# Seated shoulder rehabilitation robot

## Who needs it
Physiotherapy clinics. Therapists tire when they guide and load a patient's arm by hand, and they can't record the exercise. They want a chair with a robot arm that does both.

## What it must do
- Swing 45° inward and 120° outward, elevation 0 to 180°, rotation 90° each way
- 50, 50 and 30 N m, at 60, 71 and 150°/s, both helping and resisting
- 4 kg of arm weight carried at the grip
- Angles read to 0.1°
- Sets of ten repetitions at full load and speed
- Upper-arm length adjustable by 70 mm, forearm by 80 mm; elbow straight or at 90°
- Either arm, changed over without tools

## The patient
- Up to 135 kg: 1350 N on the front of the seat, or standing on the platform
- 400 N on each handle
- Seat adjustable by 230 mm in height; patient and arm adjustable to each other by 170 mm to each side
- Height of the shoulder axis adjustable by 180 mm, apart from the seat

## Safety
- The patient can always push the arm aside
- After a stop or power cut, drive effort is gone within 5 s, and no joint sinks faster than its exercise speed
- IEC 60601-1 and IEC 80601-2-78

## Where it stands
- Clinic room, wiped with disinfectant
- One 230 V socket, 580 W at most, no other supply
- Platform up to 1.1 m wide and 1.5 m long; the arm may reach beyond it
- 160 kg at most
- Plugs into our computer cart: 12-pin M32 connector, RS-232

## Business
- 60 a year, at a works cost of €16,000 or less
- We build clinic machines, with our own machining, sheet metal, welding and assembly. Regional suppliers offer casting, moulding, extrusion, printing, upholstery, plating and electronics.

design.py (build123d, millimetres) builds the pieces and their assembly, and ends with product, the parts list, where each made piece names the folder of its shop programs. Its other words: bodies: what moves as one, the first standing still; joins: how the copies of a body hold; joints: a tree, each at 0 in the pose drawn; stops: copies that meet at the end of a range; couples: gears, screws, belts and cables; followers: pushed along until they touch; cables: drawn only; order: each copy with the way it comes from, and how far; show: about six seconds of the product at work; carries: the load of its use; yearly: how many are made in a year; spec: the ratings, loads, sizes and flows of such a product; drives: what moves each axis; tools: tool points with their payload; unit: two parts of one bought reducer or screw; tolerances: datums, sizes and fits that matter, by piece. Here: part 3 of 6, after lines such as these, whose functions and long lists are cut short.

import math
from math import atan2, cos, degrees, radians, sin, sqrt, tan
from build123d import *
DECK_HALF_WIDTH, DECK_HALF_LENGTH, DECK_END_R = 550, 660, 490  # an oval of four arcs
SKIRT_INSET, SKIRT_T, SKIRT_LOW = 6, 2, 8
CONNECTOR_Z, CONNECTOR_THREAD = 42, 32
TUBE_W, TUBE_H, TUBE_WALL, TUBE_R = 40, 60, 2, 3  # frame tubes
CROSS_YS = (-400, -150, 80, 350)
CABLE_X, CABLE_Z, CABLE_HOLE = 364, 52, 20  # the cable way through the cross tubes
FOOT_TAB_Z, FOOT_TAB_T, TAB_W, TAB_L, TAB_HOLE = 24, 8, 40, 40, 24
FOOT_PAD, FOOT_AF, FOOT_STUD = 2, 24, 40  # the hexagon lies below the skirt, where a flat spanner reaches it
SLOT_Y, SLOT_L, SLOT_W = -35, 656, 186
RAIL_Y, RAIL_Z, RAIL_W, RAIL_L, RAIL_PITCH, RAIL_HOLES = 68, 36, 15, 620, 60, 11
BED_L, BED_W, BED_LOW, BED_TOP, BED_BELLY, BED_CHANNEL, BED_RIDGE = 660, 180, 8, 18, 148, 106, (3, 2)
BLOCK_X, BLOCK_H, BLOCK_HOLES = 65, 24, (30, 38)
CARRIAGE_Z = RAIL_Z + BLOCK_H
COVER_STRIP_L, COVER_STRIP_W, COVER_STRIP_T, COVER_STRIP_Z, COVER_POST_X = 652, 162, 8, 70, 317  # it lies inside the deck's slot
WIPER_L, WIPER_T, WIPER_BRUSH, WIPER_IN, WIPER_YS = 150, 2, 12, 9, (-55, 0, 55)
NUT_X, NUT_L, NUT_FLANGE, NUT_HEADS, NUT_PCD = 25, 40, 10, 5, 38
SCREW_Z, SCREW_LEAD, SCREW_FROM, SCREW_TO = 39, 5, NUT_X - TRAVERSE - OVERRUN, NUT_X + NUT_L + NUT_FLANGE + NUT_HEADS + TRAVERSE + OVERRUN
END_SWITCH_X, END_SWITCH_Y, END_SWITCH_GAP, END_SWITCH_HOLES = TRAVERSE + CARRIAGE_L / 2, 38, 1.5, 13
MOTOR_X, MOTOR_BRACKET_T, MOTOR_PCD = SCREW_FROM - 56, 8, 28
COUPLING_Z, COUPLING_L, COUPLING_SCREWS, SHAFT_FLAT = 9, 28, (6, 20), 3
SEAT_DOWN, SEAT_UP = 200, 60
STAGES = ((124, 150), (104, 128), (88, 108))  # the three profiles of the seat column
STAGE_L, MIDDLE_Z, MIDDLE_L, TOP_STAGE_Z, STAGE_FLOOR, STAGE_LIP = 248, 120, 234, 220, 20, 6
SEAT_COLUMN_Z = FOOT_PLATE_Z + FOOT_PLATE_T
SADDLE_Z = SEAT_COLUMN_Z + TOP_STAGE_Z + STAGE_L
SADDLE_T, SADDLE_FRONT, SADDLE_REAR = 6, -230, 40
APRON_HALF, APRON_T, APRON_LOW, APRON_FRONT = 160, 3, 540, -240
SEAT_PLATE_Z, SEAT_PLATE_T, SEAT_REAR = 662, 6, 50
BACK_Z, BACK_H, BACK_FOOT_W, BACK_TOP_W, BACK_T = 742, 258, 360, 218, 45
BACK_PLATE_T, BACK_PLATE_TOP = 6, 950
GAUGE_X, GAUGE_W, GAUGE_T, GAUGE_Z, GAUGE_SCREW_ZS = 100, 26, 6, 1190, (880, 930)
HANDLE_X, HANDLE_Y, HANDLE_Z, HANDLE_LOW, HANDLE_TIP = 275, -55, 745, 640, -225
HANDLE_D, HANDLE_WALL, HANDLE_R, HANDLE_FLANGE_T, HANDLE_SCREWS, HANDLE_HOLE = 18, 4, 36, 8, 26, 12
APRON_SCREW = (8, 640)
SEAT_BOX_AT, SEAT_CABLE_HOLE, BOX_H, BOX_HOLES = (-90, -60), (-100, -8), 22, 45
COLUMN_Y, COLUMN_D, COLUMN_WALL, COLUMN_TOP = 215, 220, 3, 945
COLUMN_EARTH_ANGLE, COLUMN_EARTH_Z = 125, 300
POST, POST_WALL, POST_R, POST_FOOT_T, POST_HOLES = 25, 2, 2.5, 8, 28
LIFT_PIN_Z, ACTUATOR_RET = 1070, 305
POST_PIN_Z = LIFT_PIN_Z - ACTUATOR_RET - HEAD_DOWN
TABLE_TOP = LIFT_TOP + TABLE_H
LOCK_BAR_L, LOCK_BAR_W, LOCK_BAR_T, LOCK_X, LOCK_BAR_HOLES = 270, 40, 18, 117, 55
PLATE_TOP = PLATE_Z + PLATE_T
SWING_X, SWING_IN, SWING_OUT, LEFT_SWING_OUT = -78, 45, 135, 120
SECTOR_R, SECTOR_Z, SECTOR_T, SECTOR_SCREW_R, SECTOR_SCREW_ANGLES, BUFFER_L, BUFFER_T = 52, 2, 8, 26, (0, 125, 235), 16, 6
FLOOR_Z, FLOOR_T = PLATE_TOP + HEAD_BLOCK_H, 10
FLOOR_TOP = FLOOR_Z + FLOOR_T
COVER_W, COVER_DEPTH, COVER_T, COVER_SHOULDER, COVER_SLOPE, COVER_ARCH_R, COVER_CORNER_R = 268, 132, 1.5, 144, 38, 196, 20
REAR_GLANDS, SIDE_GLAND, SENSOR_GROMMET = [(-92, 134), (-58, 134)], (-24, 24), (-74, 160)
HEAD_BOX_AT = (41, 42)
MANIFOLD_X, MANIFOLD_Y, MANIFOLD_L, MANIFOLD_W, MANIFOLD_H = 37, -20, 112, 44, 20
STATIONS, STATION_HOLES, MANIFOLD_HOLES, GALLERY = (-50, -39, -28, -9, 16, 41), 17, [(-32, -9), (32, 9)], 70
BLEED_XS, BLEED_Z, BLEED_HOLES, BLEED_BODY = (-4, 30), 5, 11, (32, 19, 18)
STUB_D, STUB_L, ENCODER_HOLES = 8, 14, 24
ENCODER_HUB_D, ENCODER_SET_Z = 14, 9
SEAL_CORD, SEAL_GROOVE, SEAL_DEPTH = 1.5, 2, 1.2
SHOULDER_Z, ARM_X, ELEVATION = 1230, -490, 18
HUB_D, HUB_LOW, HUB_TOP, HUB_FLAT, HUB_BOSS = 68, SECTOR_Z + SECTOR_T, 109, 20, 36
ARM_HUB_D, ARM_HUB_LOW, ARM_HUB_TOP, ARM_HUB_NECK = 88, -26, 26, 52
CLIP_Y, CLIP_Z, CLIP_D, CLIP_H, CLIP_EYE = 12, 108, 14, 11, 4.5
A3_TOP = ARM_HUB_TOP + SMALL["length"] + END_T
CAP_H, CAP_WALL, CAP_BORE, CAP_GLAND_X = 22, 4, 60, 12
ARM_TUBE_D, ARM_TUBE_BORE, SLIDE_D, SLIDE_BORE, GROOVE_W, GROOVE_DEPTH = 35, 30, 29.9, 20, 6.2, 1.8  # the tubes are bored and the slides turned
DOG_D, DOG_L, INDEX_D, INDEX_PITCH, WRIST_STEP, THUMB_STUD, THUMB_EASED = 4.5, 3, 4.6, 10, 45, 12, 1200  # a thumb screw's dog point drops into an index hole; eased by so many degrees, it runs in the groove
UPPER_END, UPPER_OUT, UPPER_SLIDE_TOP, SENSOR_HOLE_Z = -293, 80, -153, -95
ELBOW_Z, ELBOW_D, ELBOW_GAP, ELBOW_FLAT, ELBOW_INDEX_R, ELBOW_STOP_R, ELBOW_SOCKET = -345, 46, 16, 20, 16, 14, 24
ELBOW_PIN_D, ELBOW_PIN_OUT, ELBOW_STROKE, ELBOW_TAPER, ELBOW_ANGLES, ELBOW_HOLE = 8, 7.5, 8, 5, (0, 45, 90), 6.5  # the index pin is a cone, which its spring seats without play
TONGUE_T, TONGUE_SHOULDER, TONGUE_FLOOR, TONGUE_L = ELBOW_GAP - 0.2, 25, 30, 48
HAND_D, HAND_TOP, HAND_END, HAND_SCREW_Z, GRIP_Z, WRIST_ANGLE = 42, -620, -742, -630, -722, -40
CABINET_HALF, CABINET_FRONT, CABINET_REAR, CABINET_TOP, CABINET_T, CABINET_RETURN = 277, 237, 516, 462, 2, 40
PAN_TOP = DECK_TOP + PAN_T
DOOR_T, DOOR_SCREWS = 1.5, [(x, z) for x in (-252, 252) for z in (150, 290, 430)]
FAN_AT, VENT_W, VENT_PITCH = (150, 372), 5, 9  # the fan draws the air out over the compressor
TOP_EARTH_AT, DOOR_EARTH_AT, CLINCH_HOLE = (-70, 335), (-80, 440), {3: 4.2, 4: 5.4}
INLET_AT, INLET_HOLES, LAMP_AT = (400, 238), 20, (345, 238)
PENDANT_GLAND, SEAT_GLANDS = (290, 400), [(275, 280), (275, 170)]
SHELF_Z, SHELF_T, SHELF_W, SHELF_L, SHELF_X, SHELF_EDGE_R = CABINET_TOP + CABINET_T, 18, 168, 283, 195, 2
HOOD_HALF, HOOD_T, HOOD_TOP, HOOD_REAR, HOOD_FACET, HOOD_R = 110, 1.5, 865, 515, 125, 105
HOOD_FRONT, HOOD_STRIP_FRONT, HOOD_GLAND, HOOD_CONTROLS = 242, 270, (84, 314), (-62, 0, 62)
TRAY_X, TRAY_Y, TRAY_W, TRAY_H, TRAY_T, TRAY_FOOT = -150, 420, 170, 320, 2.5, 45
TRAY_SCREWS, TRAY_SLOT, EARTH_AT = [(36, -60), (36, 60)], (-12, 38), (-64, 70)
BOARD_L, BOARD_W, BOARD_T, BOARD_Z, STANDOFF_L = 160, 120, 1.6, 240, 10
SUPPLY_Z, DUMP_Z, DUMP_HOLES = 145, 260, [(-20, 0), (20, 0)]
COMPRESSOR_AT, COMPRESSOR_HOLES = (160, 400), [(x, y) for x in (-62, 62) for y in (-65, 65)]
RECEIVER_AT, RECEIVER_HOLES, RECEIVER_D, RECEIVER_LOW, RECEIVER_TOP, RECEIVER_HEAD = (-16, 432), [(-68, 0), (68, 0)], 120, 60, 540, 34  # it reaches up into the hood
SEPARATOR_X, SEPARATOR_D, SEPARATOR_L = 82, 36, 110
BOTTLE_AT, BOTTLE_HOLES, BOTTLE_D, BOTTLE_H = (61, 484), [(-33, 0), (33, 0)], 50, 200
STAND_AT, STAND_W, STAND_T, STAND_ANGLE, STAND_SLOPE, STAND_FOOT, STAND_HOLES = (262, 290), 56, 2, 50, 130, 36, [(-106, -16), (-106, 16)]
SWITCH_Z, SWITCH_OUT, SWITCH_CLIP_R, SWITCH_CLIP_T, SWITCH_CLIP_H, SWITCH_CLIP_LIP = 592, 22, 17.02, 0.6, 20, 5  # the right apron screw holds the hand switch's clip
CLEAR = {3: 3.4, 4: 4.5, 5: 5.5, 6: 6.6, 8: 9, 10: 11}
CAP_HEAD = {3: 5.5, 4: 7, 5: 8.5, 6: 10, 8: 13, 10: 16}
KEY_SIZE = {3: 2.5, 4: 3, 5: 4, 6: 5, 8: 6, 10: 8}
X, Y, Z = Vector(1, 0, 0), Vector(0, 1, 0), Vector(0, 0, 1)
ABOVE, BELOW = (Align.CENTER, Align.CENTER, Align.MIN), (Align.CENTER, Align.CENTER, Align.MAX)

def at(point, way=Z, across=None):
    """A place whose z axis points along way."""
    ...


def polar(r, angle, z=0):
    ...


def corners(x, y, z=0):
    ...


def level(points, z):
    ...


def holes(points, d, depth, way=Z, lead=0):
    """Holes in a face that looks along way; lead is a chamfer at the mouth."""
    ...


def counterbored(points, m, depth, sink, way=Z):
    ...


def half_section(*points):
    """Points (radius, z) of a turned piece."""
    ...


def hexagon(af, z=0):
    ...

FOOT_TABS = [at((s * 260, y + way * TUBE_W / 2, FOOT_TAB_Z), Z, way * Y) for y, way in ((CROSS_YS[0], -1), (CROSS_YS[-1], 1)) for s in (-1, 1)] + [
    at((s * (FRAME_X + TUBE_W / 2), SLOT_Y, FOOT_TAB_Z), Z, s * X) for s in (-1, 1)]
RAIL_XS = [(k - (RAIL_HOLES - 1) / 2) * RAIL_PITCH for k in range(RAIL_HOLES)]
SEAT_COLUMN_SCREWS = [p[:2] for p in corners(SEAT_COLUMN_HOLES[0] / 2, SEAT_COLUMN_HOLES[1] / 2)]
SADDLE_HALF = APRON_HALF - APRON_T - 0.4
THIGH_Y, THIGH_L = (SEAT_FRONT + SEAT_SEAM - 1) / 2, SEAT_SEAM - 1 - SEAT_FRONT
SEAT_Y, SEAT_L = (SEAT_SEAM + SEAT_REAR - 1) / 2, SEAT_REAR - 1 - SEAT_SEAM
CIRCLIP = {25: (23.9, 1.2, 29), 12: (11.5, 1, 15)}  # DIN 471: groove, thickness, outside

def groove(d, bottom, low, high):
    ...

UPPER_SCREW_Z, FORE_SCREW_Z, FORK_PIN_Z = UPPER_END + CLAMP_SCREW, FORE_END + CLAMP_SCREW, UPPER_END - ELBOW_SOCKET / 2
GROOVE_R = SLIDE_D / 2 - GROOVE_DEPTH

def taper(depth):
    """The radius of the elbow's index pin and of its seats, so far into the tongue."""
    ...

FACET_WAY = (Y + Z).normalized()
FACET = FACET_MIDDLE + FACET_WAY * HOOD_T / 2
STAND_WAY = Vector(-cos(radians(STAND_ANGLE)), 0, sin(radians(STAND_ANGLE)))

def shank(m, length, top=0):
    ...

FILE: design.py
def cap_screw(m, length):  # ISO 4762
    r = CAP_HEAD[m] / 2
    with BuildPart() as screw:
        revolve(half_section(*shank(m, length), (r, 0), (r, 0.9 * m), (r - 0.1 * m, m), (0, m)), Axis.Z)
        extrude(hexagon(KEY_SIZE[m], m), -0.55 * m, mode=Mode.SUBTRACT)
    return screw.part


def button_screw(m, length):  # ISO 7380
    r, h = {3: 2.85, 4: 3.8, 5: 4.75, 6: 5.25, 8: 7}[m], 0.55 * m
    with BuildPart() as screw:
        revolve(half_section(*shank(m, length), (r, 0), (r, 0.15 * h), (0.9 * r, 0.4 * h), (0.68 * r, 0.76 * h), (0.42 * r, h), (0, h)), Axis.Z)
        extrude(hexagon(0.62 * m, h), -0.6 * h, mode=Mode.SUBTRACT)
    return screw.part


def sunk_screw(m, length):  # ISO 10642
    with BuildPart() as screw:
        revolve(half_section(*shank(m, length, -0.62 * m), (1.12 * m, 0), (0, 0)), Axis.Z)
        extrude(hexagon(0.62 * m), -0.44 * m, mode=Mode.SUBTRACT)
    return screw.part


def set_screw(m, length):  # ISO 4026
    with BuildPart() as screw:
        revolve(half_section(*shank(m, length), (0, 0)), Axis.Z)
        extrude(hexagon(m / 2), -m / 2, mode=Mode.SUBTRACT)
    return screw.part


def wood_screw():  # 4 x 16, countersunk
    with BuildPart() as screw:
        revolve(half_section((0, -16), (0.15, -16), (2, -11.2), (2, -2), (4, 0), (0, 0)), Axis.Z)
    return screw.part


def tapping_screw(length=16):  # 4.2, pan head
    with BuildPart() as screw:
        revolve(half_section((0, -length), (0.4, -length), (2.1, 3.4 - length), (2.1, 0), (4, 0), (4, 2), (2.6, 3.5), (0, 3.5)), Axis.Z)
    return screw.part


def nut(m, af, height):
    with BuildPart() as piece:
        extrude(hexagon(af), height)
        holes([(0, 0, height)], m, height)
    return piece.part


def knurled_nut():  # DIN 466, M8
    with BuildPart() as piece:
        revolve(half_section((4, 0), (8, 0), (8, 10.4), (16, 10.4), (16, 18.4), (4, 18.4)), Axis.Z)
    return piece.part


def dowel(d, length):  # ISO 2338
    with BuildPart() as pin:
        Cylinder(d / 2, length, align=ABOVE)
        chamfer(pin.edges().filter_by(GeomType.CIRCLE), d / 10)
    return pin.part


def ring(inside, outside, height):
    with BuildPart() as piece:
        Cylinder(outside / 2, height, align=ABOVE)
        holes([(0, 0, height)], inside, height)
    return piece.part


def inner_ring(bore, outside, width):
    return ring(bore, bore + 0.32 * (outside - bore), width)


def outer_ring(bore, outside, width):
    return ring(bore + 0.32 * (outside - bore) + 0.5, outside, width)


def o_ring(shaft):
    with BuildPart() as piece:
        Torus((shaft - 2.5 + SEAL_CORD) / 2, SEAL_CORD / 2)
    return piece.part

def face_o_ring(size):
    bore, cord, _, _ = size["face_seal"]
    with BuildPart() as piece:
        Torus((bore + cord) / 2, cord / 2)
    return piece.part


def circlip(shaft):
    bottom, t, outside = CIRCLIP[shaft]
    with BuildPart() as clip:
        add(ring(bottom, outside, t))
        Box(outside, 2, 2 * t, align=(Align.MIN, Align.CENTER, Align.CENTER), mode=Mode.SUBTRACT)
    return clip.part


def parallel_key(w, h, length):  # DIN 6885 A
    with BuildPart() as key:
        with BuildSketch():
            SlotOverall(length, w)
        extrude(amount=h)
    return key.part


def clinch_nut(m):
    outside, height = {3: (6.3, 1.5), 4: (7.9, 2)}[m]
    return turned((m / 2, -0.9), (CLINCH_HOLE[m] / 2, -0.9), (CLINCH_HOLE[m] / 2, 0), (outside / 2, 0), (outside / 2, height), (m / 2, height))


def turned(*points):
    with BuildPart() as piece:
        revolve(half_section(*points), Axis.Z)
    return piece.part


def bush(d, length):
    """A rubber cable bush for a hole of d."""
    r = 0.515 * d
    return turned((r - 1.8, -length - 1), (r, -length - 1), (r, 0), (r + 2.5, 0), (r + 2.5, 1.5), (r - 1.8, 1.5))


def make_tee_nut():
    return turned((3, -7.7), (4, -7.7), (4, 0), (9.5, 0), (9.5, 1.3), (3, 1.3))


def star_knob(d, hub, height, m, stud, lobes=7):
    with BuildPart() as knob:
        with BuildSketch(Plane.XY.offset(hub)) as star:
            Circle(d / 2)
            if lobes:
                with PolarLocations(d * 0.58, lobes):
                    Circle(d * 0.14, mode=Mode.SUBTRACT)
                fillet(star.vertices(), d * 0.06)
        extrude(amount=height - hub)
        chamfer(knob.edges().group_by(Axis.Z)[-1], d * 0.04)
        revolve(half_section(*shank(m, stud), (m, 0), (m, hub), (0, hub)), Axis.Z)
        if d > 45:
            holes([(0, 0, height)], d * 0.3, 2)
    return knob.part


def make_thumb_screw():
    r, tip = DOG_D / 2, -THUMB_STUD - DOG_L
    return turned((0, tip), (r - 0.3, tip), (r, tip + 0.3), (r, -THUMB_STUD), (3, -THUMB_STUD), (3, 0), (6, 0), (6, 5), (9, 5), (9, 11.3), (8.3, 12), (0, 12))


PLUNGER_OUT = 7


def plunger_body(thread, m=12, af=14, pin=6.06):
    with BuildPart() as body:
        Cylinder(m / 2, thread, align=BELOW)
        extrude(hexagon(af), 5)
        holes([(0, 0, 5)], pin, thread + 5)
    return body.part


def plunger_knob(height):
    return (7, 5.3), (7, height - 9), (12.5, height - 5), (12.5, height - 2), (8, height), (0, height)


def plunger_pin(thread, height):
    return turned((0, -thread - PLUNGER_OUT), (2.5, -thread - PLUNGER_OUT), (3, 0.5 - thread - PLUNGER_OUT), (3, 5.3), *plunger_knob(height))


def make_elbow_plunger_pin():
    mouth, depth = TONGUE_T / 2 - ELBOW_FLAT, ELBOW_PIN_OUT - (ELBOW_GAP - TONGUE_T) / 2
    return turned((0, mouth - depth), (taper(depth), mouth - depth), (taper(0), mouth), (taper(0), 5.3), *plunger_knob(26))


# ================================================================ bought units
def rail_section(play):
    w, n = RAIL_W / 2 + play, 5.5 + play
    right = [(w, -play), (w, 6.75), (n, 8.7), (n, 10.2), (w, 12), (w, 14.25 + play), (w - 0.75, 15 + play)]
    return Plane.YZ * Face(Wire.make_polygon([(y, z, 0) for y, z in right + [(-y, z) for y, z in right[::-1]]]))


def make_rail():
    with BuildPart() as rail:
        extrude(rail_section(0), RAIL_L / 2, both=True)
        holes([(x, 0, 15) for x in RAIL_XS], 4.5, 15)
        holes([(x, 0, 15) for x in RAIL_XS], 7.5, 5.3)
    return rail.part


def make_rail_block():
    with BuildPart() as block:
        with Locations((0, 0, BLOCK_H)):
            Box(39.4, 32, 19.7, align=BELOW)
            Box(39.4, 47, 8.9, align=BELOW)
        with Locations((0, 0, 4.3)):
            Box(61.4, 31, 18.7, align=ABOVE)
        extrude(rail_section(0.05), 31, both=True, mode=Mode.SUBTRACT)
        holes(corners(BLOCK_HOLES[0] / 2, BLOCK_HOLES[1] / 2, BLOCK_H), 5, 8.9)
    return block.part


def make_ball_screw():
    end = SCREW_FROM - 34
    with BuildPart() as screw:
        revolve(half_section((0, end), (4, end), (4, end + 16), (6, end + 16), (6, SCREW_FROM), (8, SCREW_FROM), (8, SCREW_TO), (6, SCREW_TO), (6, SCREW_TO + 12), (0, SCREW_TO + 12)), Axis.Z)
        with Locations((SHAFT_FLAT, 0, end)):
            Box(4, 8, 14, align=(Align.MIN, Align.CENTER, Align.MIN), mode=Mode.SUBTRACT)
    return screw.part


def make_coupling():
    with BuildPart() as coupling:
        Cylinder(9, COUPLING_L, align=ABOVE)
        holes([(0, 0, COUPLING_L)], 8.02, COUPLING_L)
        holes([(9, 0, z) for z in COUPLING_SCREWS], 4, 7, X)
    return coupling.part


def make_end_switch():  # it senses the carriage's edge
    with BuildPart() as switch:
        Box(2 * END_SWITCH_HOLES + 10, 10, 4, align=ABOVE)
        Box(16, 10, CARRIAGE_Z - END_SWITCH_GAP - BED_TOP, align=ABOVE)
        holes([(s * END_SWITCH_HOLES, 0, 4) for s in (-1, 1)], CLEAR[4], 4)
    return switch.part


def make_foot_stud():
    with BuildPart() as foot:
        extrude(hexagon(FOOT_AF, FOOT_PAD), SKIRT_LOW - FOOT_PAD)
        revolve(half_section((0, SKIRT_LOW), (5, SKIRT_LOW), (5, SKIRT_LOW + FOOT_STUD - 1), (4, SKIRT_LOW + FOOT_STUD), (0, SKIRT_LOW + FOOT_STUD)), Axis.Z)
    return foot.part


def make_swing_buffer():
    with BuildPart() as pad:
        Box(BUFFER_L, BUFFER_T, SECTOR_T, align=ABOVE)
    return pad.part


def make_cable_clip():
    with BuildPart() as clip:
        revolve(half_section((0, 0), (CLIP_D / 2, 0), (CLIP_D / 2, 1.5), (4.5, 1.5), (4.5, CLIP_H - 3), (CLIP_D / 2, CLIP_H - 3), (CLIP_D / 2, CLIP_H - 1), (CLIP_D / 2 - 1, CLIP_H), (0, CLIP_H)), Axis.Z)
        holes([(CLIP_D / 2, 0, CLIP_EYE)], 4, CLIP_D, X)
    return clip.part


def make_ball_nut():
    with BuildPart() as piece:
        revolve(half_section((8.1, -NUT_L), (14, -NUT_L), (14, 0), (24, 0), (24, NUT_FLANGE), (8.1, NUT_FLANGE)), Axis.Z)
        Box(50, 38, 4 * NUT_L, mode=Mode.INTERSECT)
        holes([polar(NUT_PCD / 2, 45 + 90 * k, NUT_FLANGE) for k in range(4)], CLEAR[5], NUT_FLANGE)
    return piece.part


MOTOR_HOLES = [polar(MOTOR_PCD / 2, 45 + 90 * k) for k in range(4)]


def stage(k, length, glide=0, floor=0, roof=0):
    """The k-th profile of the seat column. Its glides run in the profile below, up to that one's lip."""
    (w, depth), (bore_w, bore_depth) = STAGES[k], STAGES[k + 1] if k < 2 else (70, 90)
    with BuildPart() as profile:
        with BuildSketch():
            RectangleRounded(w, depth, 9)
        extrude(amount=length)
        chamfer(profile.edges().group_by(Axis.Z)[-1], 3)
        if glide:
            with BuildSketch():
                RectangleRounded(w + 6, depth + 6, 12)
            extrude(amount=glide)
        for grow, top in ((0.3, length - roof), (6.3, length - (roof or STAGE_LIP))):
            with BuildSketch(Plane.XY.offset(floor)):
                RectangleRounded(bore_w + grow, bore_depth + grow, 9 + grow / 2)
            extrude(amount=top - floor, mode=Mode.SUBTRACT)
        if floor or roof:
            holes(level(SEAT_COLUMN_SCREWS, floor or length), 8, floor or roof)
    return profile.part


MIDDLE_GLIDE = STAGE_L - STAGE_LIP - MIDDLE_Z - SEAT_UP / 2
TOP_GLIDE = MIDDLE_Z + MIDDLE_L - STAGE_LIP - TOP_STAGE_Z - SEAT_UP / 2


EYE_W = POST - 2 * POST_WALL - 0.1


def make_lift_actuator():  # the rear pin is the origin
    with BuildPart() as body:
        with BuildSketch(Plane.XY.offset(14)):
            with Locations((-19, 0)):
                SlotCenterToCenter(38, 44)
        extrude(amount=30)
        Box(20, 20, 16, align=ABOVE)
        Cylinder(10, 20, rotation=(90, 0, 0))
        Cylinder(6, EYE_W, rotation=(90, 0, 0))
        holes([(0, EYE_W / 2, 0)], 6.4, EYE_W, Y)
        with Locations((-38, 0, 44)):
            Cylinder(17, 58, align=ABOVE)
        revolve(half_section((10.15, 43), (16.5, 43), (16.5, 274), (18, 274), (18, 288), (10.15, 288)), Axis.Z)
    return body.part


def make_lift_rod():
    with BuildPart() as rod:
        revolve(half_section((0, 44), (10, 44), (10, ACTUATOR_RET + 8), (8, ACTUATOR_RET + 10), (0, ACTUATOR_RET + 10)), Axis.Z)
        with Locations(at((0, 0, ACTUATOR_RET), Y)):
            Cylinder(6, EYE_W)
        holes([(0, EYE_W / 2, ACTUATOR_RET)], 6.4, EYE_W, Y)
    return rod.part


def make_encoder():
    with BuildPart() as body:
        Cylinder(19, 16, align=ABOVE)
        with BuildSketch():
            SlotCenterToCenter(2 * ENCODER_HOLES, 9, rotation=90)
        extrude(amount=3)
        holes([(0, 0, 0)], 32, 3.5, -Z)
        holes([(0, 0, 0)], ENCODER_HUB_D + 0.4, 16, -Z)
        holes([(0, s * ENCODER_HOLES, 3) for s in (-1, 1)], CLEAR[3], 3)
        holes([(19, 0, ENCODER_SET_Z)], CLEAR[3], 15, X)  # for the key of the hub's set screw
    return body.part


def make_encoder_hub():
    with BuildPart() as hub:
        with Locations((0, 0, ENCODER_SET_Z)):
            Cylinder(ENCODER_HUB_D / 2, 10)
        holes([(0, 0, 0)], STUB_D + 0.03, 16, -Z)
        holes([(ENCODER_HUB_D / 2, 0, ENCODER_SET_Z)], 3, ENCODER_HUB_D / 2, X)
    return hub.part


def air_elbow(m):
    with BuildPart() as fitting:
        revolve(half_section((0, -4), (m / 2, -4), (m / 2, 0), (4.5, 0), (4.5, 9.5), (2.5, 9.5), (2.5, 11), (0, 11)), Axis.Z)  # the throttle's needle is on top
        with Locations(at((0, 0, 6.2), X)):
            Cylinder(4.5, 16, align=ABOVE)
        holes([(16, 0, 6.2)], 4.1, 17, X)
        holes([(0, 0, -4)], 2.5, 10, -Z)
    return fitting.part


def make_check_valve():
    with BuildPart() as valve:
        revolve(half_section((0, -4), (2.5, -4), (2.5, 0), (8, 0), (8, 4), (15, 4), (15, 36), (12, 40), (0, 40)), Axis.Z)
        with Locations(at((0, 0, 24), X)):
            Cylinder(5, 22, align=ABOVE)
        with Locations(at((20, 0, 24), X)):
            Cylinder(10, 11, align=ABOVE)  # the throttle's knob
        holes([(0, 0, -4)], 2.5, 20, -Z)
        holes([(0, 0, 40)], 4.1, 24)
    return valve.part


def station(width, height):
    with BuildPart() as unit:
        Box(width, MANIFOLD_W, 6, align=ABOVE)
        Box(width, 24, height, align=ABOVE)
        with Locations((0, 0, height - 22)):
            Box(width, 28, 22, align=ABOVE)  # coil and plug
        holes([(0, s * STATION_HOLES, 6) for s in (-1, 1)], CLEAR[3], 6)
    return unit.part


def make_bleed_valve():  # its screws are at y = 0
    w, h, depth = BLEED_BODY
    with BuildPart() as valve:
        with Locations((0, 1 - BLEED_Z, 0)):
            Box(w, h, depth, align=(Align.CENTER, Align.MIN, Align.MIN))
        holes([(s * BLEED_HOLES, 0, depth) for s in (-1, 1)], CLEAR[3], depth)
    return valve.part


def make_air_nipple():
    return turned((2, -6), (4, -6), (4, 0), (6, 0), (6, 14), (3.05, 14), (3.05, 3), (2, 3))


def make_junction_box():
    with BuildPart() as box:
        with BuildSketch():
            RectangleRounded(2 * BOX_HOLES + 10, 28, 3)
        extrude(amount=BOX_H)
        counterbored([(s * BOX_HOLES, 0, BOX_H) for s in (-1, 1)], 4, BOX_H, 4)
    return box.part


def make_switch_clip():  # its back lies on the apron; x runs outward, and the lips close in behind the switch
    with BuildPart() as clip:
        with BuildSketch():
            SlotCenterToCenter(2 * SWITCH_OUT, 2 * (SWITCH_CLIP_R + SWITCH_CLIP_T))
            SlotCenterToCenter(2 * SWITCH_OUT, 2 * SWITCH_CLIP_R, mode=Mode.SUBTRACT)
            Rectangle(SWITCH_CLIP_T, 2 * SWITCH_CLIP_R + SWITCH_CLIP_T, align=(Align.MIN, Align.CENTER))
            Rectangle(SWITCH_OUT + SWITCH_CLIP_LIP, 4 * SWITCH_CLIP_R, align=(Align.MIN, Align.CENTER), mode=Mode.INTERSECT)
        extrude(amount=SWITCH_CLIP_H / 2, both=True)
        holes([(SWITCH_CLIP_T, 0, 0)], CLEAR[6], SWITCH_CLIP_T, X)
    return clip.part


def make_hand_switch():
    with BuildPart() as switch:
        middle, half = SWITCH_Z - APRON_SCREW[1], SWITCH_CLIP_H / 2 + 0.2  # the clip's groove
        revolve(half_section((0, -65), (14, -65), (18, -60), *groove(36, 34, middle - half, middle + half), (18, 45), (14, 58), (6, 65), (0, 65)), Axis.Z)
        Box(40, 32, 130, mode=Mode.INTERSECT)
    return switch.part


def gland(m, af, bore, length=24, thread=8):
    with BuildPart() as body:
        revolve(half_section((bore / 2, -thread), (m / 2, -thread), (m / 2, 0), (af / 2 - 1, 0), (af / 2 - 1, length - 5), (bore / 2 + 1.5, length), (bore / 2, length)), Axis.Z)
        extrude(hexagon(af), 5)
        holes([(0, 0, 5)], bore, 5)
    return body.part


def make_compressor():
    with BuildPart() as unit:
        with Locations(at((0, 0, 72), Y)):
            Cylinder(52, 200)
        with Locations((0, -65, 100), (0, 65, 100)):
            Box(70, 62, 70, align=ABOVE)  # the two cylinder heads
        with Locations((0, 0, 155)):
            Cylinder(8, 80, rotation=(90, 0, 0))
        with Locations((0, -65, 0), (0, 65, 0)):
            Box(144, 24, 8, align=ABOVE)
            Box(70, 24, 36, align=ABOVE)  # rubber mounts
        holes(level(COMPRESSOR_HOLES, 8), CLEAR[4], 8)
    return unit.part


SEPARATOR_Z = RECEIVER_TOP + RECEIVER_HEAD / 2


def make_receiver():
    with BuildPart() as tank:
        with Locations((0, 0, RECEIVER_LOW)):
            Cylinder(RECEIVER_D / 2, RECEIVER_TOP - RECEIVER_LOW, align=ABOVE)
        fillet(tank.edges().filter_by(GeomType.CIRCLE), 35)
        with Locations((-42, 0, 0), (42, 0, 0)):
            Box(4, 40, RECEIVER_LOW + 12, align=ABOVE)
        Box(2 * RECEIVER_HOLES[1][0] + 14, 40, 8, align=ABOVE)
        with Locations((0, 0, RECEIVER_LOW)):
            Cylinder(12, 42, align=BELOW)  # automatic drain
        with Locations((0, 0, RECEIVER_TOP)):
            Box(40, 40, RECEIVER_HEAD, align=ABOVE)  # relief valve and pressure switch
        holes([(20, 0, SEPARATOR_Z)], 12, 10, X)
        holes(level(RECEIVER_HOLES, 8), CLEAR[4], 8)
    return tank.part


def make_water_separator():  # upright, on a nipple from the receiver's head
    r = SEPARATOR_D / 2
    with BuildPart() as separator:
        revolve(half_section((0, -SEPARATOR_L), (5, -SEPARATOR_L), (5, 12 - SEPARATOR_L), (r, 26 - SEPARATOR_L), (r, RECEIVER_HEAD / 2), (0, RECEIVER_HEAD / 2)), Axis.Z)
        with Locations(at((0, 0, 0), -X)):
            Cylinder(8, SEPARATOR_X - 20, align=ABOVE)
            Cylinder(6, SEPARATOR_X - 12, align=ABOVE)
    return separator.part


def make_condensate_bottle():
    r = BOTTLE_D / 2
    with BuildPart() as bottle:
        revolve(half_section((0, 0), (r, 0), (r, BOTTLE_H - 30), (16, BOTTLE_H - 16), (16, BOTTLE_H), (0, BOTTLE_H)), Axis.Z)
        Box(2 * BOTTLE_HOLES[1][0] + 12, 12, 8, align=ABOVE)
        holes(level(BOTTLE_HOLES, 8), CLEAR[4], 8)
    return bottle.part


def eared_box(w, length, h, ear, points, corner=3):
    with BuildPart() as case:
        with BuildSketch():
            RectangleRounded(w, length, corner)
        extrude(amount=h)
        fillet(case.edges().group_by(Axis.Z)[-1], corner / 2)
        Box(30, 2 * abs(points[0][1]) + 12, ear, align=ABOVE)
        holes(level(points, ear), CLEAR[4], ear)
    return case.part


def make_dump_valve():
    with BuildPart() as valve:
        Box(56, 30, 24.5, align=ABOVE)
        with Locations((55, 0, 0)):
            Box(54, 22, 30, align=ABOVE)
        holes(level(DUMP_HOLES, 24.5), CLEAR[4], 24.5)
    return valve.part


def make_mains_inlet():
    with BuildPart() as inlet:
        Box(47.6, 27.6, 30, align=BELOW)
        with BuildSketch():
            RectangleRounded(58, 48, 5)
        extrude(amount=3)
        with Locations((-9, 0, 3)):
            Box(24, 19, 16, align=BELOW, mode=Mode.SUBTRACT)
        holes([(0, s * INLET_HOLES, 3) for s in (-1, 1)], CLEAR[3], 3)
    return inlet.part


def make_mains_rocker():
    with BuildPart() as rocker:
        Box(12, 20, 4, align=ABOVE)
    return rocker.part


def make_regulator():  # from behind the hood
    return turned((0, -50), (21, -50), (21, 0), (11, 0), (11, 12), (10, 12), (10, 34), (8, 36), (0, 36))


def make_pendant():
    with BuildPart() as case:
        with BuildSketch():
            RectangleRounded(150, 58, 10, align=(Align.MIN, Align.CENTER))
        extrude(amount=16)
        fillet(case.edges().group_by(Axis.Z)[0] + case.edges().group_by(Axis.Z)[-1], 4)
        with Locations((90, 0, 16)):
            with GridLocations(28, 24, 3, 2):
                Cylinder(8, 1.5, align=ABOVE)
    return case.part


def kidney(w, depth, r, z):
    with BuildSketch(Plane.XY.offset(z)) as outline:
        with BuildLine():
            ThreePointArc((-w / 2, 25 - depth / 2), (0, -depth / 2 - 12), (w / 2, 25 - depth / 2))
            Line((w / 2, 25 - depth / 2), (w / 2 - 32, depth / 2))
            ThreePointArc((w / 2 - 32, depth / 2), (0, depth / 2 - 20), (32 - w / 2, depth / 2))
            Line((32 - w / 2, depth / 2), (-w / 2, 25 - depth / 2))
        make_face()
        fillet(outline.vertices(), r)
    return outline.sketch


def make_wiper():  # on an end of the foot plate; its brush sweeps the slot cover
    with BuildPart() as wiper:
        with Locations((-2 * WIPER_IN, 0, 0)):
            Box(2 * WIPER_IN + 1 + WIPER_BRUSH, WIPER_L, WIPER_T, align=(Align.MIN, Align.CENTER, Align.MIN))
        with Locations((1, 0, 0)):
            Box(WIPER_BRUSH, WIPER_L, SEAT_COLUMN_Z - COVER_STRIP_Z - COVER_STRIP_T - 0.3, align=(Align.MIN, Align.CENTER, Align.MAX))
        holes([(-WIPER_IN, y, WIPER_T) for y in WIPER_YS], CLEAR[5], WIPER_T)
    return wiper.part


def make_stool():
    with BuildPart() as stool:
        loft([kidney(342, 200, 26, 16), kidney(316, 178, 24, 130)])
        fillet(stool.edges().group_by(Axis.Z)[-1], 9)
        extrude(kidney(372, 228, 30, 0), 16, Z)
        loft([kidney(337, 195, 23, 0), kidney(310, 172, 21, 126)], mode=Mode.SUBTRACT)
        holes([polar(422 + 18 * row, -90 + 2.3 * k, 130) + Y * 470 for row in range(8) for k in range(-6, 7)], 10, 1.5)  # dimples against slipping
        holes([(170, y, 92) for y in (-8, 28)], 16, 340, X)
    return stool.part


# ================================================================ catalogue units
FAN_S = 120  # side of the square frame
FAN_T = 25  # depth of the frame
FAN_P = 105  # pitch of the four screw holes
FAN_HOLE = 4.3  # screw hole
FAN_FL = 4  # thickness of each of the two flanges
FAN_BORE = 115.6  # air duct's inner diameter
FAN_HUB = 42  # rotor hub's diameter
FAN_BLADES = 7  # blades
FAN_ARM = 3.4  # depth of the struts that hold the motor


def make_fan_frame():
    with BuildPart() as frame:
        with BuildSketch(Plane.XY, Plane.XY.offset(FAN_T - FAN_FL)):
            RectangleRounded(FAN_S, FAN_S, 6)
        extrude(amount=FAN_FL)
        Cylinder(FAN_S / 2 - 0.2, FAN_T, align=ABOVE)
        with Locations(*corners(FAN_P / 2, FAN_P / 2)):  # closed corners, for screws that go right through
            Cylinder(FAN_HOLE, FAN_T, align=ABOVE)
        holes([(0, 0, FAN_T)], FAN_BORE, FAN_T)
        Cylinder(FAN_HUB / 2, FAN_ARM, align=ABOVE)  # the motor's base
        Box(FAN_BORE + 1, 4, FAN_ARM, align=ABOVE)
        Box(4, FAN_BORE + 1, FAN_ARM, align=ABOVE)
        holes(corners(FAN_P / 2, FAN_P / 2, FAN_T), FAN_HOLE, FAN_T)
    return frame.part


def make_fan_rotor():
    low, high = FAN_ARM + 0.4, FAN_T - 0.5
    with BuildPart() as rotor:
        with Locations((0, 0, (low + high) / 2)):
            Cylinder(FAN_HUB / 2, high - low)
            with PolarLocations((FAN_HUB + FAN_BORE) / 4 - 3, FAN_BLADES):
                Box((FAN_BORE - FAN_HUB) / 2, 26, 1.2, rotation=(40, 0, 0))
    return rotor.part


PLANETARY_GEAR_MOTOR_D = 36  # gearbox diameter
PLANETARY_GEAR_MOTOR_MOTOR = 35.8  # motor diameter
PLANETARY_GEAR_MOTOR_GEAR = 39.5  # gearbox length, longer with each stage
PLANETARY_GEAR_MOTOR_CAN = 57  # motor length behind it
PLANETARY_GEAR_MOTOR_ENC = 0  # encoder's length behind the motor, without its plug; 0 without one
PLANETARY_GEAR_MOTOR_SHAFT = 8  # shaft diameter
PLANETARY_GEAR_MOTOR_FLAT = 7  # shaft thickness at the flat
PLANETARY_GEAR_MOTOR_CUT = 15  # length of the flat
PLANETARY_GEAR_MOTOR_E = 20  # shaft length from the front face
PLANETARY_GEAR_MOTOR_BOSS = 22  # centring boss diameter
PLANETARY_GEAR_MOTOR_BH = 2.5  # centring boss height
PLANETARY_GEAR_MOTOR_PCD = 28  # bolt circle
PLANETARY_GEAR_MOTOR_N = 4  # tapped holes
PLANETARY_GEAR_MOTOR_MS = 3  # thread of the holes
PLANETARY_GEAR_MOTOR_DEEP = 7  # depth of the holes


def make_planetary_gear_motor_gearbox():
    with BuildPart() as box:
        with Locations((0, 0, -PLANETARY_GEAR_MOTOR_GEAR / 2)):
            Cylinder(PLANETARY_GEAR_MOTOR_D / 2, PLANETARY_GEAR_MOTOR_GEAR)
        chamfer(box.edges(), 0.4)
        with BuildSketch(Plane.XY.offset(-PLANETARY_GEAR_MOTOR_DEEP - 1), Plane.XY.offset(2 - PLANETARY_GEAR_MOTOR_GEAR)):
            Circle(PLANETARY_GEAR_MOTOR_D / 2)
            Circle(PLANETARY_GEAR_MOTOR_D / 2 - 0.4, mode=Mode.SUBTRACT)
        extrude(amount=0.5, mode=Mode.SUBTRACT)  # joints of front cover, ring gear and motor flange
        with Locations((0, 0, PLANETARY_GEAR_MOTOR_BH / 2)):
            Cylinder(PLANETARY_GEAR_MOTOR_BOSS / 2, PLANETARY_GEAR_MOTOR_BH)
        with PolarLocations(PLANETARY_GEAR_MOTOR_PCD / 2, PLANETARY_GEAR_MOTOR_N, 45):
            Cylinder(PLANETARY_GEAR_MOTOR_MS / 2, 2 * PLANETARY_GEAR_MOTOR_DEEP, mode=Mode.SUBTRACT)
        Cylinder(PLANETARY_GEAR_MOTOR_SHAFT / 2 + 0.1, 2 * PLANETARY_GEAR_MOTOR_DEEP, mode=Mode.SUBTRACT)
    return box.part


def make_planetary_gear_motor_motor():
    end = -PLANETARY_GEAR_MOTOR_GEAR - PLANETARY_GEAR_MOTOR_CAN
    with BuildPart() as motor:
        with Locations((0, 0, end + PLANETARY_GEAR_MOTOR_CAN / 2)):
            Cylinder(PLANETARY_GEAR_MOTOR_MOTOR / 2, PLANETARY_GEAR_MOTOR_CAN)
        fillet(motor.edges().group_by(Axis.Z)[0], PLANETARY_GEAR_MOTOR_MOTOR * 0.03)
        with Locations((0, 0, end + PLANETARY_GEAR_MOTOR_CAN * 0.45)):
            Cylinder(PLANETARY_GEAR_MOTOR_MOTOR / 2 + 0.08, PLANETARY_GEAR_MOTOR_CAN * 0.6)  # flux ring rolled round the can
        if PLANETARY_GEAR_MOTOR_ENC:
            with Locations((0, 0, end - PLANETARY_GEAR_MOTOR_ENC / 2)):
                Cylinder(PLANETARY_GEAR_MOTOR_MOTOR * 0.45, PLANETARY_GEAR_MOTOR_ENC)  # encoder under its cap
            with Locations((0, -PLANETARY_GEAR_MOTOR_MOTOR * 0.2, end - PLANETARY_GEAR_MOTOR_ENC - 2)):
                Box(15, 5, 5)  # six-way plug
            with Locations((0, -PLANETARY_GEAR_MOTOR_MOTOR * 0.2, end - PLANETARY_GEAR_MOTOR_ENC - 3)):
                Box(13, 3.6, 4, mode=Mode.SUBTRACT)
        else:
            with Locations((0, 0, end - 1)):
                Cylinder(PLANETARY_GEAR_MOTOR_MOTOR * 0.16, 2)  # rear bearing
            with Locations((PLANETARY_GEAR_MOTOR_MOTOR * 0.33, 0, end - 2.5), (-PLANETARY_GEAR_MOTOR_MOTOR * 0.33, 0, end - 2.5)):
                Box(0.5, PLANETARY_GEAR_MOTOR_MOTOR * 0.09, 7)  # terminals
    return motor.part


def make_planetary_gear_motor_shaft():
    with BuildPart() as shaft:
        with Locations((0, 0, (PLANETARY_GEAR_MOTOR_E - PLANETARY_GEAR_MOTOR_DEEP) / 2)):
            Cylinder(PLANETARY_GEAR_MOTOR_SHAFT / 2, PLANETARY_GEAR_MOTOR_E + PLANETARY_GEAR_MOTOR_DEEP)
        chamfer(shaft.edges().group_by(Axis.Z)[-1], 0.4)
        with Locations((PLANETARY_GEAR_MOTOR_FLAT, 0, PLANETARY_GEAR_MOTOR_E - PLANETARY_GEAR_MOTOR_CUT / 2)):
            Box(PLANETARY_GEAR_MOTOR_SHAFT, PLANETARY_GEAR_MOTOR_SHAFT, PLANETARY_GEAR_MOTOR_CUT, mode=Mode.SUBTRACT)  # the flat
    return shaft.part


POWER_SUPPLY_ENCLOSED_L = 159  # length
POWER_SUPPLY_ENCLOSED_W = 97  # width
POWER_SUPPLY_ENCLOSED_H = 30  # height
POWER_SUPPLY_ENCLOSED_HOLES = [[-58.5, -38.5], [-58.5, 38.5], [58.5, -38.5], [58.5, 38.5]]  # threaded holes in the base, x and y
POWER_SUPPLY_ENCLOSED_THREAD = 3  # their thread
POWER_SUPPLY_ENCLOSED_SCREW_IN = 2  # how deep a screw may enter the base
POWER_SUPPLY_ENCLOSED_ENDS = 7  # screw terminals
POWER_SUPPLY_ENCLOSED_PITCH = 9.5  # terminals, centre to centre
POWER_SUPPLY_ENCLOSED_STEP = 17  # length of the terminals' end
POWER_SUPPLY_ENCLOSED_VENTS = [16, 10]  # ventilation holes along and across
POWER_SUPPLY_ENCLOSED_VENT_X = -8.5  # middle of the ventilation holes
POWER_SUPPLY_ENCLOSED_FAN = []  # fan diameter; none if it cools by itself


def make_power_supply_enclosed_supply():
    edge = POWER_SUPPLY_ENCLOSED_L / 2 - POWER_SUPPLY_ENCLOSED_STEP  # the cover ends here, the terminals begin
    side = -POWER_SUPPLY_ENCLOSED_W / 2 + 3 + POWER_SUPPLY_ENCLOSED_ENDS * POWER_SUPPLY_ENCLOSED_PITCH / 2  # middle of the terminals
    low = Align.CENTER, Align.CENTER, Align.MIN
    with BuildPart() as supply:
        with Locations((-POWER_SUPPLY_ENCLOSED_STEP / 2, 0, 0)):
            Box(POWER_SUPPLY_ENCLOSED_L - POWER_SUPPLY_ENCLOSED_STEP, POWER_SUPPLY_ENCLOSED_W, POWER_SUPPLY_ENCLOSED_H, align=low)
        Box(POWER_SUPPLY_ENCLOSED_L, POWER_SUPPLY_ENCLOSED_W, 1.5, align=low)
        with Locations((edge + POWER_SUPPLY_ENCLOSED_STEP / 2 - 1, side, 0)):
            Box(POWER_SUPPLY_ENCLOSED_STEP - 2, POWER_SUPPLY_ENCLOSED_ENDS * POWER_SUPPLY_ENCLOSED_PITCH + 1.5, POWER_SUPPLY_ENCLOSED_H - 13, align=low)
        with Locations(*[(edge + POWER_SUPPLY_ENCLOSED_STEP / 2 - 1, side + (k - POWER_SUPPLY_ENCLOSED_ENDS / 2) * POWER_SUPPLY_ENCLOSED_PITCH, 0) for k in range(POWER_SUPPLY_ENCLOSED_ENDS + 1)]):
            Box(POWER_SUPPLY_ENCLOSED_STEP - 2, 1.5, POWER_SUPPLY_ENCLOSED_H - 5, align=low)
        with Locations(*[(edge + POWER_SUPPLY_ENCLOSED_STEP / 2, side + (k + 0.5 - POWER_SUPPLY_ENCLOSED_ENDS / 2) * POWER_SUPPLY_ENCLOSED_PITCH, POWER_SUPPLY_ENCLOSED_H - 13) for k in range(POWER_SUPPLY_ENCLOSED_ENDS)]):
            Cylinder(POWER_SUPPLY_ENCLOSED_PITCH * 0.35, 2.5, align=low)  # terminal screws
        with Locations(*[(edge + POWER_SUPPLY_ENCLOSED_STEP / 2, side + (k + 0.5 - POWER_SUPPLY_ENCLOSED_ENDS / 2) * POWER_SUPPLY_ENCLOSED_PITCH, POWER_SUPPLY_ENCLOSED_H - 10.5) for k in range(POWER_SUPPLY_ENCLOSED_ENDS)]):
            Box(POWER_SUPPLY_ENCLOSED_PITCH * 0.6, 1, 1.6, mode=Mode.SUBTRACT)
        with Locations(Location((edge, POWER_SUPPLY_ENCLOSED_W / 2 - 5, POWER_SUPPLY_ENCLOSED_H / 2), (0, 90, 0))):
            Cylinder(2.5, 4, align=low)  # trims the output voltage
        with Locations((POWER_SUPPLY_ENCLOSED_VENT_X, 0, POWER_SUPPLY_ENCLOSED_H)):
            with GridLocations(8, 8, *POWER_SUPPLY_ENCLOSED_VENTS):
                Cylinder(2.5, 2, mode=Mode.SUBTRACT)
        for fan in POWER_SUPPLY_ENCLOSED_FAN:
            with BuildSketch(Plane.XY.offset(POWER_SUPPLY_ENCLOSED_H)):
                with Locations((-POWER_SUPPLY_ENCLOSED_L / 2 + fan / 2 + 8, 0)):
                    for r in (1, 0.78, 0.56):
                        Circle(r * fan / 2)
                        Circle(r * fan / 2 - 4, mode=Mode.SUBTRACT)
                    Rectangle(fan, 3, mode=Mode.SUBTRACT)
                    Rectangle(3, fan, mode=Mode.SUBTRACT)
            extrude(amount=-1, mode=Mode.SUBTRACT)
        with Locations(*[(x, y, 0) for x, y in POWER_SUPPLY_ENCLOSED_HOLES]):
            Cylinder(POWER_SUPPLY_ENCLOSED_THREAD / 2, POWER_SUPPLY_ENCLOSED_SCREW_IN, align=low, mode=Mode.SUBTRACT)
    return supply.part


def make_power_supply_enclosed_terminal_cover():
    edge = POWER_SUPPLY_ENCLOSED_L / 2 - POWER_SUPPLY_ENCLOSED_STEP
    with BuildPart() as cover:
        with Locations((edge + 0.3, -POWER_SUPPLY_ENCLOSED_W / 2 + 3 + POWER_SUPPLY_ENCLOSED_ENDS * POWER_SUPPLY_ENCLOSED_PITCH / 2, POWER_SUPPLY_ENCLOSED_H - 0.5)):
            Box(POWER_SUPPLY_ENCLOSED_STEP - 0.3, POWER_SUPPLY_ENCLOSED_ENDS * POWER_SUPPLY_ENCLOSED_PITCH + 1.5, 1.2, align=(Align.MIN, Align.CENTER, Align.MAX))
        with Locations((POWER_SUPPLY_ENCLOSED_L / 2, -POWER_SUPPLY_ENCLOSED_W / 2 + 3 + POWER_SUPPLY_ENCLOSED_ENDS * POWER_SUPPLY_ENCLOSED_PITCH / 2, POWER_SUPPLY_ENCLOSED_H - 0.5)):
            Box(1.2, POWER_SUPPLY_ENCLOSED_ENDS * POWER_SUPPLY_ENCLOSED_PITCH + 1.5, 7, align=(Align.MAX, Align.CENTER, Align.MAX))
    return cover.part


EMERGENCY_STOP_D = 22  # threaded body in the hole
EMERGENCY_STOP_COLLAR = 29.5  # collar diameter
EMERGENCY_STOP_COLLAR_H = 11  # collar height
EMERGENCY_STOP_HEAD = 40  # mushroom head diameter
EMERGENCY_STOP_HEAD_H = 19  # head height
EMERGENCY_STOP_RISE = 39  # head's top above the panel, without a key
EMERGENCY_STOP_TRAVEL = 5  # travel to the latch
EMERGENCY_STOP_KEY_D = 0  # lock barrel in the head, 0 for twist release
EMERGENCY_STOP_PANEL = 2  # panel thickness that it is drawn for
EMERGENCY_STOP_MAX_PANEL = 5  # thickest panel
EMERGENCY_STOP_NUT = 29  # fixing ring diameter
EMERGENCY_STOP_NUT_H = 6  # fixing ring height
EMERGENCY_STOP_DEEP = 47  # depth behind the panel's front, without solder tabs
EMERGENCY_STOP_BLOCK_W = 10  # width of one contact block
EMERGENCY_STOP_BLOCK_L = 38  # length of the contact blocks
EMERGENCY_STOP_BLOCKS = 2  # contact blocks side by side
EMERGENCY_STOP_SCREW = 5.5  # head of a terminal screw, turned from behind (0: solder tabs)
EMERGENCY_STOP_TERM_W = 0  # solder tab's width (0: screw terminals)
EMERGENCY_STOP_TERM_T = 0  # solder tab's thickness
EMERGENCY_STOP_TERM_L = 0  # solder tab's length


def make_emergency_stop_body():
    with BuildPart() as body:
        Cylinder(EMERGENCY_STOP_COLLAR / 2, EMERGENCY_STOP_COLLAR_H, align=(Align.CENTER, Align.CENTER, Align.MIN))
        fillet(body.edges().group_by(Axis.Z)[-1], 1.2)
        Cylinder(EMERGENCY_STOP_D / 2, EMERGENCY_STOP_MAX_PANEL + EMERGENCY_STOP_NUT_H + 2, rotation=(180, 0, 0), align=(Align.CENTER, Align.CENTER, Align.MIN))
        with Locations((0, 0, EMERGENCY_STOP_COLLAR_H)):
            Cylinder(0.41 * EMERGENCY_STOP_D + 0.15, 2 * EMERGENCY_STOP_TRAVEL + 2, mode=Mode.SUBTRACT)  # the head's stem slides here
    return body.part


def make_emergency_stop_head():
    with BuildPart() as head:
        with Locations((0, 0, EMERGENCY_STOP_RISE - EMERGENCY_STOP_HEAD_H / 2)):
            Cylinder(EMERGENCY_STOP_HEAD / 2, EMERGENCY_STOP_HEAD_H)
        fillet(head.edges().group_by(Axis.Z)[-1], 0.5 * EMERGENCY_STOP_HEAD_H)
        fillet(head.edges().group_by(Axis.Z)[0], 1.5)
        with Locations((0, 0, EMERGENCY_STOP_COLLAR_H - 0.8)):
            Cylinder(0.41 * EMERGENCY_STOP_D, EMERGENCY_STOP_RISE - EMERGENCY_STOP_COLLAR_H - 2, align=(Align.CENTER, Align.CENTER, Align.MIN))
        if EMERGENCY_STOP_KEY_D:
            with Locations((0, 0, EMERGENCY_STOP_RISE - 1)):
                Cylinder(EMERGENCY_STOP_KEY_D / 2, 5, align=(Align.CENTER, Align.CENTER, Align.MIN))
            with Locations((0, 0, EMERGENCY_STOP_RISE + 4)):
                Box(2, 0.55 * EMERGENCY_STOP_KEY_D, 6, mode=Mode.SUBTRACT)  # keyway
        else:
            with BuildSketch(Plane.XY.offset(EMERGENCY_STOP_RISE)):  # arrows that show the way to turn
                for a in (0, 120, 240):
                    SlotArc(CenterArc((0, 0), 0.19 * EMERGENCY_STOP_HEAD, a, 60), 0.035 * EMERGENCY_STOP_HEAD)
                    with Locations(Location((0.19 * EMERGENCY_STOP_HEAD * math.cos(math.radians(a)), 0.19 * EMERGENCY_STOP_HEAD * math.sin(math.radians(a)), 0), (0, 0, a + 30))):
                        RegularPolygon(0.07 * EMERGENCY_STOP_HEAD, 3)
            extrude(amount=-0.7, mode=Mode.SUBTRACT)
    return head.part


def make_emergency_stop_nut():
    with BuildPart() as nut:
        with Locations((0, 0, -EMERGENCY_STOP_PANEL - EMERGENCY_STOP_NUT_H / 2)):
            Cylinder(EMERGENCY_STOP_NUT / 2, EMERGENCY_STOP_NUT_H)
            with PolarLocations(EMERGENCY_STOP_NUT / 2, 12):
                Cylinder(0.05 * EMERGENCY_STOP_NUT, EMERGENCY_STOP_NUT_H, mode=Mode.SUBTRACT)
            Cylinder(EMERGENCY_STOP_D / 2, EMERGENCY_STOP_NUT_H, mode=Mode.SUBTRACT)
    return nut.part

def make_emergency_stop_contacts():
    top = -EMERGENCY_STOP_MAX_PANEL - EMERGENCY_STOP_NUT_H - 2
    with BuildPart() as contacts:
        with Locations((0, 0, top - 3)):
            Box(EMERGENCY_STOP_COLLAR, EMERGENCY_STOP_COLLAR, 6)  # coupling on the body's end
        fillet(contacts.edges().filter_by(Axis.Z), 2)
        with Locations((0, 0, (top - 6 - EMERGENCY_STOP_DEEP) / 2)):
            with GridLocations(EMERGENCY_STOP_BLOCK_W, 0, EMERGENCY_STOP_BLOCKS, 1):
                Box(EMERGENCY_STOP_BLOCK_W - 0.3, EMERGENCY_STOP_BLOCK_L, EMERGENCY_STOP_DEEP + top - 6)
        if EMERGENCY_STOP_SCREW:
            with GridLocations(EMERGENCY_STOP_BLOCK_W, EMERGENCY_STOP_BLOCK_L, EMERGENCY_STOP_BLOCKS, 2):
                with Locations((0, 0, 8 - EMERGENCY_STOP_DEEP)):
                    Box(4.5, 12, 4.5, mode=Mode.SUBTRACT)  # the wire goes in at the block's end
            with GridLocations(EMERGENCY_STOP_BLOCK_W, EMERGENCY_STOP_BLOCK_L - 10, EMERGENCY_STOP_BLOCKS, 2):
                with Locations((0, 0, -EMERGENCY_STOP_DEEP)):
                    Cylinder(EMERGENCY_STOP_SCREW / 2 + 0.5, 6, mode=Mode.SUBTRACT)
                with Locations((0, 0, 2.2 - EMERGENCY_STOP_DEEP)):
                    Cylinder(EMERGENCY_STOP_SCREW / 2, 2.4)  # terminal screw, sunk
                with Locations((0, 0, 1 - EMERGENCY_STOP_DEEP)):
                    Box(EMERGENCY_STOP_SCREW, 1, 1.6, mode=Mode.SUBTRACT)
        else:
            with Locations((0, 0, -EMERGENCY_STOP_DEEP - EMERGENCY_STOP_TERM_L / 2)):
                with GridLocations(EMERGENCY_STOP_BLOCK_W, EMERGENCY_STOP_BLOCK_L - 1.6 * EMERGENCY_STOP_TERM_W, EMERGENCY_STOP_BLOCKS, 2):
                    Box(EMERGENCY_STOP_TERM_W, EMERGENCY_STOP_TERM_T, EMERGENCY_STOP_TERM_L)
    return contacts.part


# ================================================================ where things stand
TRACK, HEAD = Pos(0, SLOT_Y, 0), Pos(0, COLUMN_Y, 0)
SCREW_AXIS = at((0, SLOT_Y, SCREW_Z), X, Y)  # z along the ball screw, y up
RAILS = [TRACK * Pos(0, s * RAIL_Y, RAIL_Z) for s in (-1, 1)]
END_SWITCHES = [TRACK * Pos(s * END_SWITCH_X, END_SWITCH_Y, BED_TOP) for s in (-1, 1)]
COVER_POSTS = [TRACK * Pos(p) for p in corners(COVER_POST_X, RAIL_Y)]
BEARING_BLOCKS = [SCREW_AXIS * Pos(0, 0, SCREW_FROM), SCREW_AXIS * Pos(0, 0, SCREW_TO) * Rot(0, 180, 0)]
NUT_FACE = SCREW_AXIS * Pos(0, 0, NUT_X + NUT_L)
MOTOR_FACE = SCREW_AXIS * Pos(0, 0, MOTOR_X)
CUSHION_Z = SEAT_PLATE_Z + SEAT_PLATE_T
PADS = {"seat": Pos(0, SEAT_Y, CUSHION_Z), "thigh": Pos(0, THIGH_Y, CUSHION_Z), "back": at((0, SEAT_REAR, BACK_Z), -Y, X)}
BACK = at((0, SEAT_REAR, 0), -Y, X)
GAUGE_SCREWS = [BACK * at((GAUGE_X, z, -BACK_PLATE_T - GAUGE_T), -Z) for z in GAUGE_SCREW_ZS]
HANDLE_FLANGES = [at((s * (SADDLE_HALF + HANDLE_FLANGE_T), HANDLE_Y, HANDLE_LOW), s * X, Y) for s in (1, -1)]
HANDLE_GRIPS = [at((s * HANDLE_X, HANDLE_Y - HANDLE_R - 1, HANDLE_Z), -Y) for s in (1, -1)]
LIFT_PINS = [HEAD * Pos(0, 0, z) for z in (POST_PIN_Z, LIFT_PIN_Z)]
SIDE_PLUNGER = HEAD * at((LOCK_X, 0, TABLE_TOP - LOCK_BAR_T), -Z)
COVER = HEAD * Pos(0, 0, FLOOR_Z)
MANIFOLD = HEAD * Pos(MANIFOLD_X, MANIFOLD_Y, FLOOR_TOP)
HUB = HEAD * Pos(SWING_X, 0, PLATE_TOP)
BLEED_VALVES = [MANIFOLD * at((x, -MANIFOLD_W / 2, BLEED_Z), -Y, X) for x in BLEED_XS]
LINK = HEAD * at((SWING_X - HUB_FLAT, 0, SHOULDER_Z), -X, -Y)
ARM = Pos(ARM_X, COLUMN_Y, SHOULDER_Z) * Rot(-ELEVATION, 0, 0)
NECK = ARM * at((ARM_HUB_NECK, 0, 0), X, Z)
ELBOW = ARM * Pos(0, 0, ELBOW_Z)
ELBOW_PLUNGER = ELBOW * at((-ELBOW_FLAT, 0, ELBOW_INDEX_R), -X, Y)
GRIP = ARM * at((0, 0, GRIP_Z), polar(1, WRIST_ANGLE))
TRAY = Pos(TRAY_X, TRAY_Y, PAN_TOP)
BOARD = TRAY * at((-STANDOFF_L, 0, BOARD_Z), -X, -Y)
EARTH = TRAY * at((-TRAY_T, *EARTH_AT), -X, Z)
TOP_EARTH, DOOR_EARTH = at((*TOP_EARTH_AT, CABINET_TOP), -Z, X), at((DOOR_EARTH_AT[0], CABINET_REAR, DOOR_EARTH_AT[1]), -Y, X)
EARTH_STUDS = [(EARTH, TRAY_T), (TOP_EARTH, CABINET_T), (DOOR_EARTH, DOOR_T)]  # each with its sheet's thickness
COLUMN_EARTH = HEAD * at(polar(COLUMN_D / 2, COLUMN_EARTH_ANGLE, COLUMN_EARTH_Z), polar(1, COLUMN_EARTH_ANGLE), Z)
SUPPLY, DUMP = TRAY * at((0, 0, SUPPLY_Z), X, -Z), TRAY * at((0, 0, DUMP_Z), X, Y)
INLET = at((-CABINET_HALF, *INLET_AT), -X, -Y)
SHELF_TOP = SHELF_Z + SHELF_T
STAND = Pos(*STAND_AT, SHELF_TOP)
STAND_FACE = Vector(STAND_WAY.Z, 0, -STAND_WAY.X)
PENDANT = STAND * at(Z * (STAND_T / 2 + 14) + (STAND_FACE + STAND_WAY) * STAND_T / 2, STAND_FACE, STAND_WAY)
CONTROLS = [at(FACET + X * x, FACET_WAY, X) for x in HOOD_CONTROLS]
CONNECTOR = at((0, SKIRT_INSET - DECK_HALF_LENGTH, CONNECTOR_Z), -Y, X)
HAND_SWITCH = at((-APRON_HALF - SWITCH_OUT, APRON_SCREW[0], SWITCH_Z), -Z, Y)  # its lead leaves downward
FEET = [p * Pos(TAB_HOLE, 0, -FOOT_TAB_Z) for p in FOOT_TABS]
RECEIVER, BOTTLE, FAN = Pos(*RECEIVER_AT, PAN_TOP), Pos(*BOTTLE_AT, PAN_TOP), at((FAN_AT[0], CABINET_REAR, FAN_AT[1]), -Y, X)
SEPARATOR = RECEIVER * Pos(SEPARATOR_X, 0, SEPARATOR_Z)
BOXES = [HEAD * Pos(*HEAD_BOX_AT, FLOOR_TOP), Pos(*SEAT_BOX_AT, SADDLE_Z + SADDLE_T)]
STRAIN_SENSOR = ARM * at((-ARM_TUBE_D / 2, 0, SENSOR_HOLE_Z), -X, Y)
THUMB_SCREWS = [ARM * at((GROOVE_R + THUMB_STUD, 0, z), X) for z in (UPPER_SCREW_Z, FORE_SCREW_Z, HAND_SCREW_Z)]
STOP_BUTTON = CONTROLS[2]
TUBE_BUSHES = [at((s * CABLE_X, y + TUBE_W / 2, CABLE_Z), Y) for s, ys in ((1, CROSS_YS), (-1, CROSS_YS[2:])) for y in ys]
FLIP = Rot(180, 0, 0)

# Glands and lamps: each place is on a wall's outside, with that wall's thickness.
LARGE_GLANDS = [(COVER * at((COVER_W / 2, *SIDE_GLAND), X, Y), COVER_T), (Pos(*HOOD_GLAND, HOOD_TOP), HOOD_T)]
MIDDLE_GLANDS = [(COVER * at((x, COVER_DEPTH / 2, z), Y, X), COVER_T) for x, z in REAR_GLANDS]
SMALL_GLANDS = [(COVER * at((SENSOR_GROMMET[0], COVER_DEPTH / 2, SENSOR_GROMMET[1]), Y, X), COVER_T), (at((CABINET_HALF, *PENDANT_GLAND), X, Y), CABINET_T),
                *[(at((-CABINET_HALF, *p), -X, Y), CABINET_T) for p in SEAT_GLANDS]]
LAMP = (at((-CABINET_HALF, *LAMP_AT), -X, Y), CABINET_T)
CAP_GLAND = ARM * Pos(CAP_GLAND_X, 0, A3_TOP + CAP_H)


def behind(place, wall):
    return place * Pos(0, 0, -wall) * FLIP
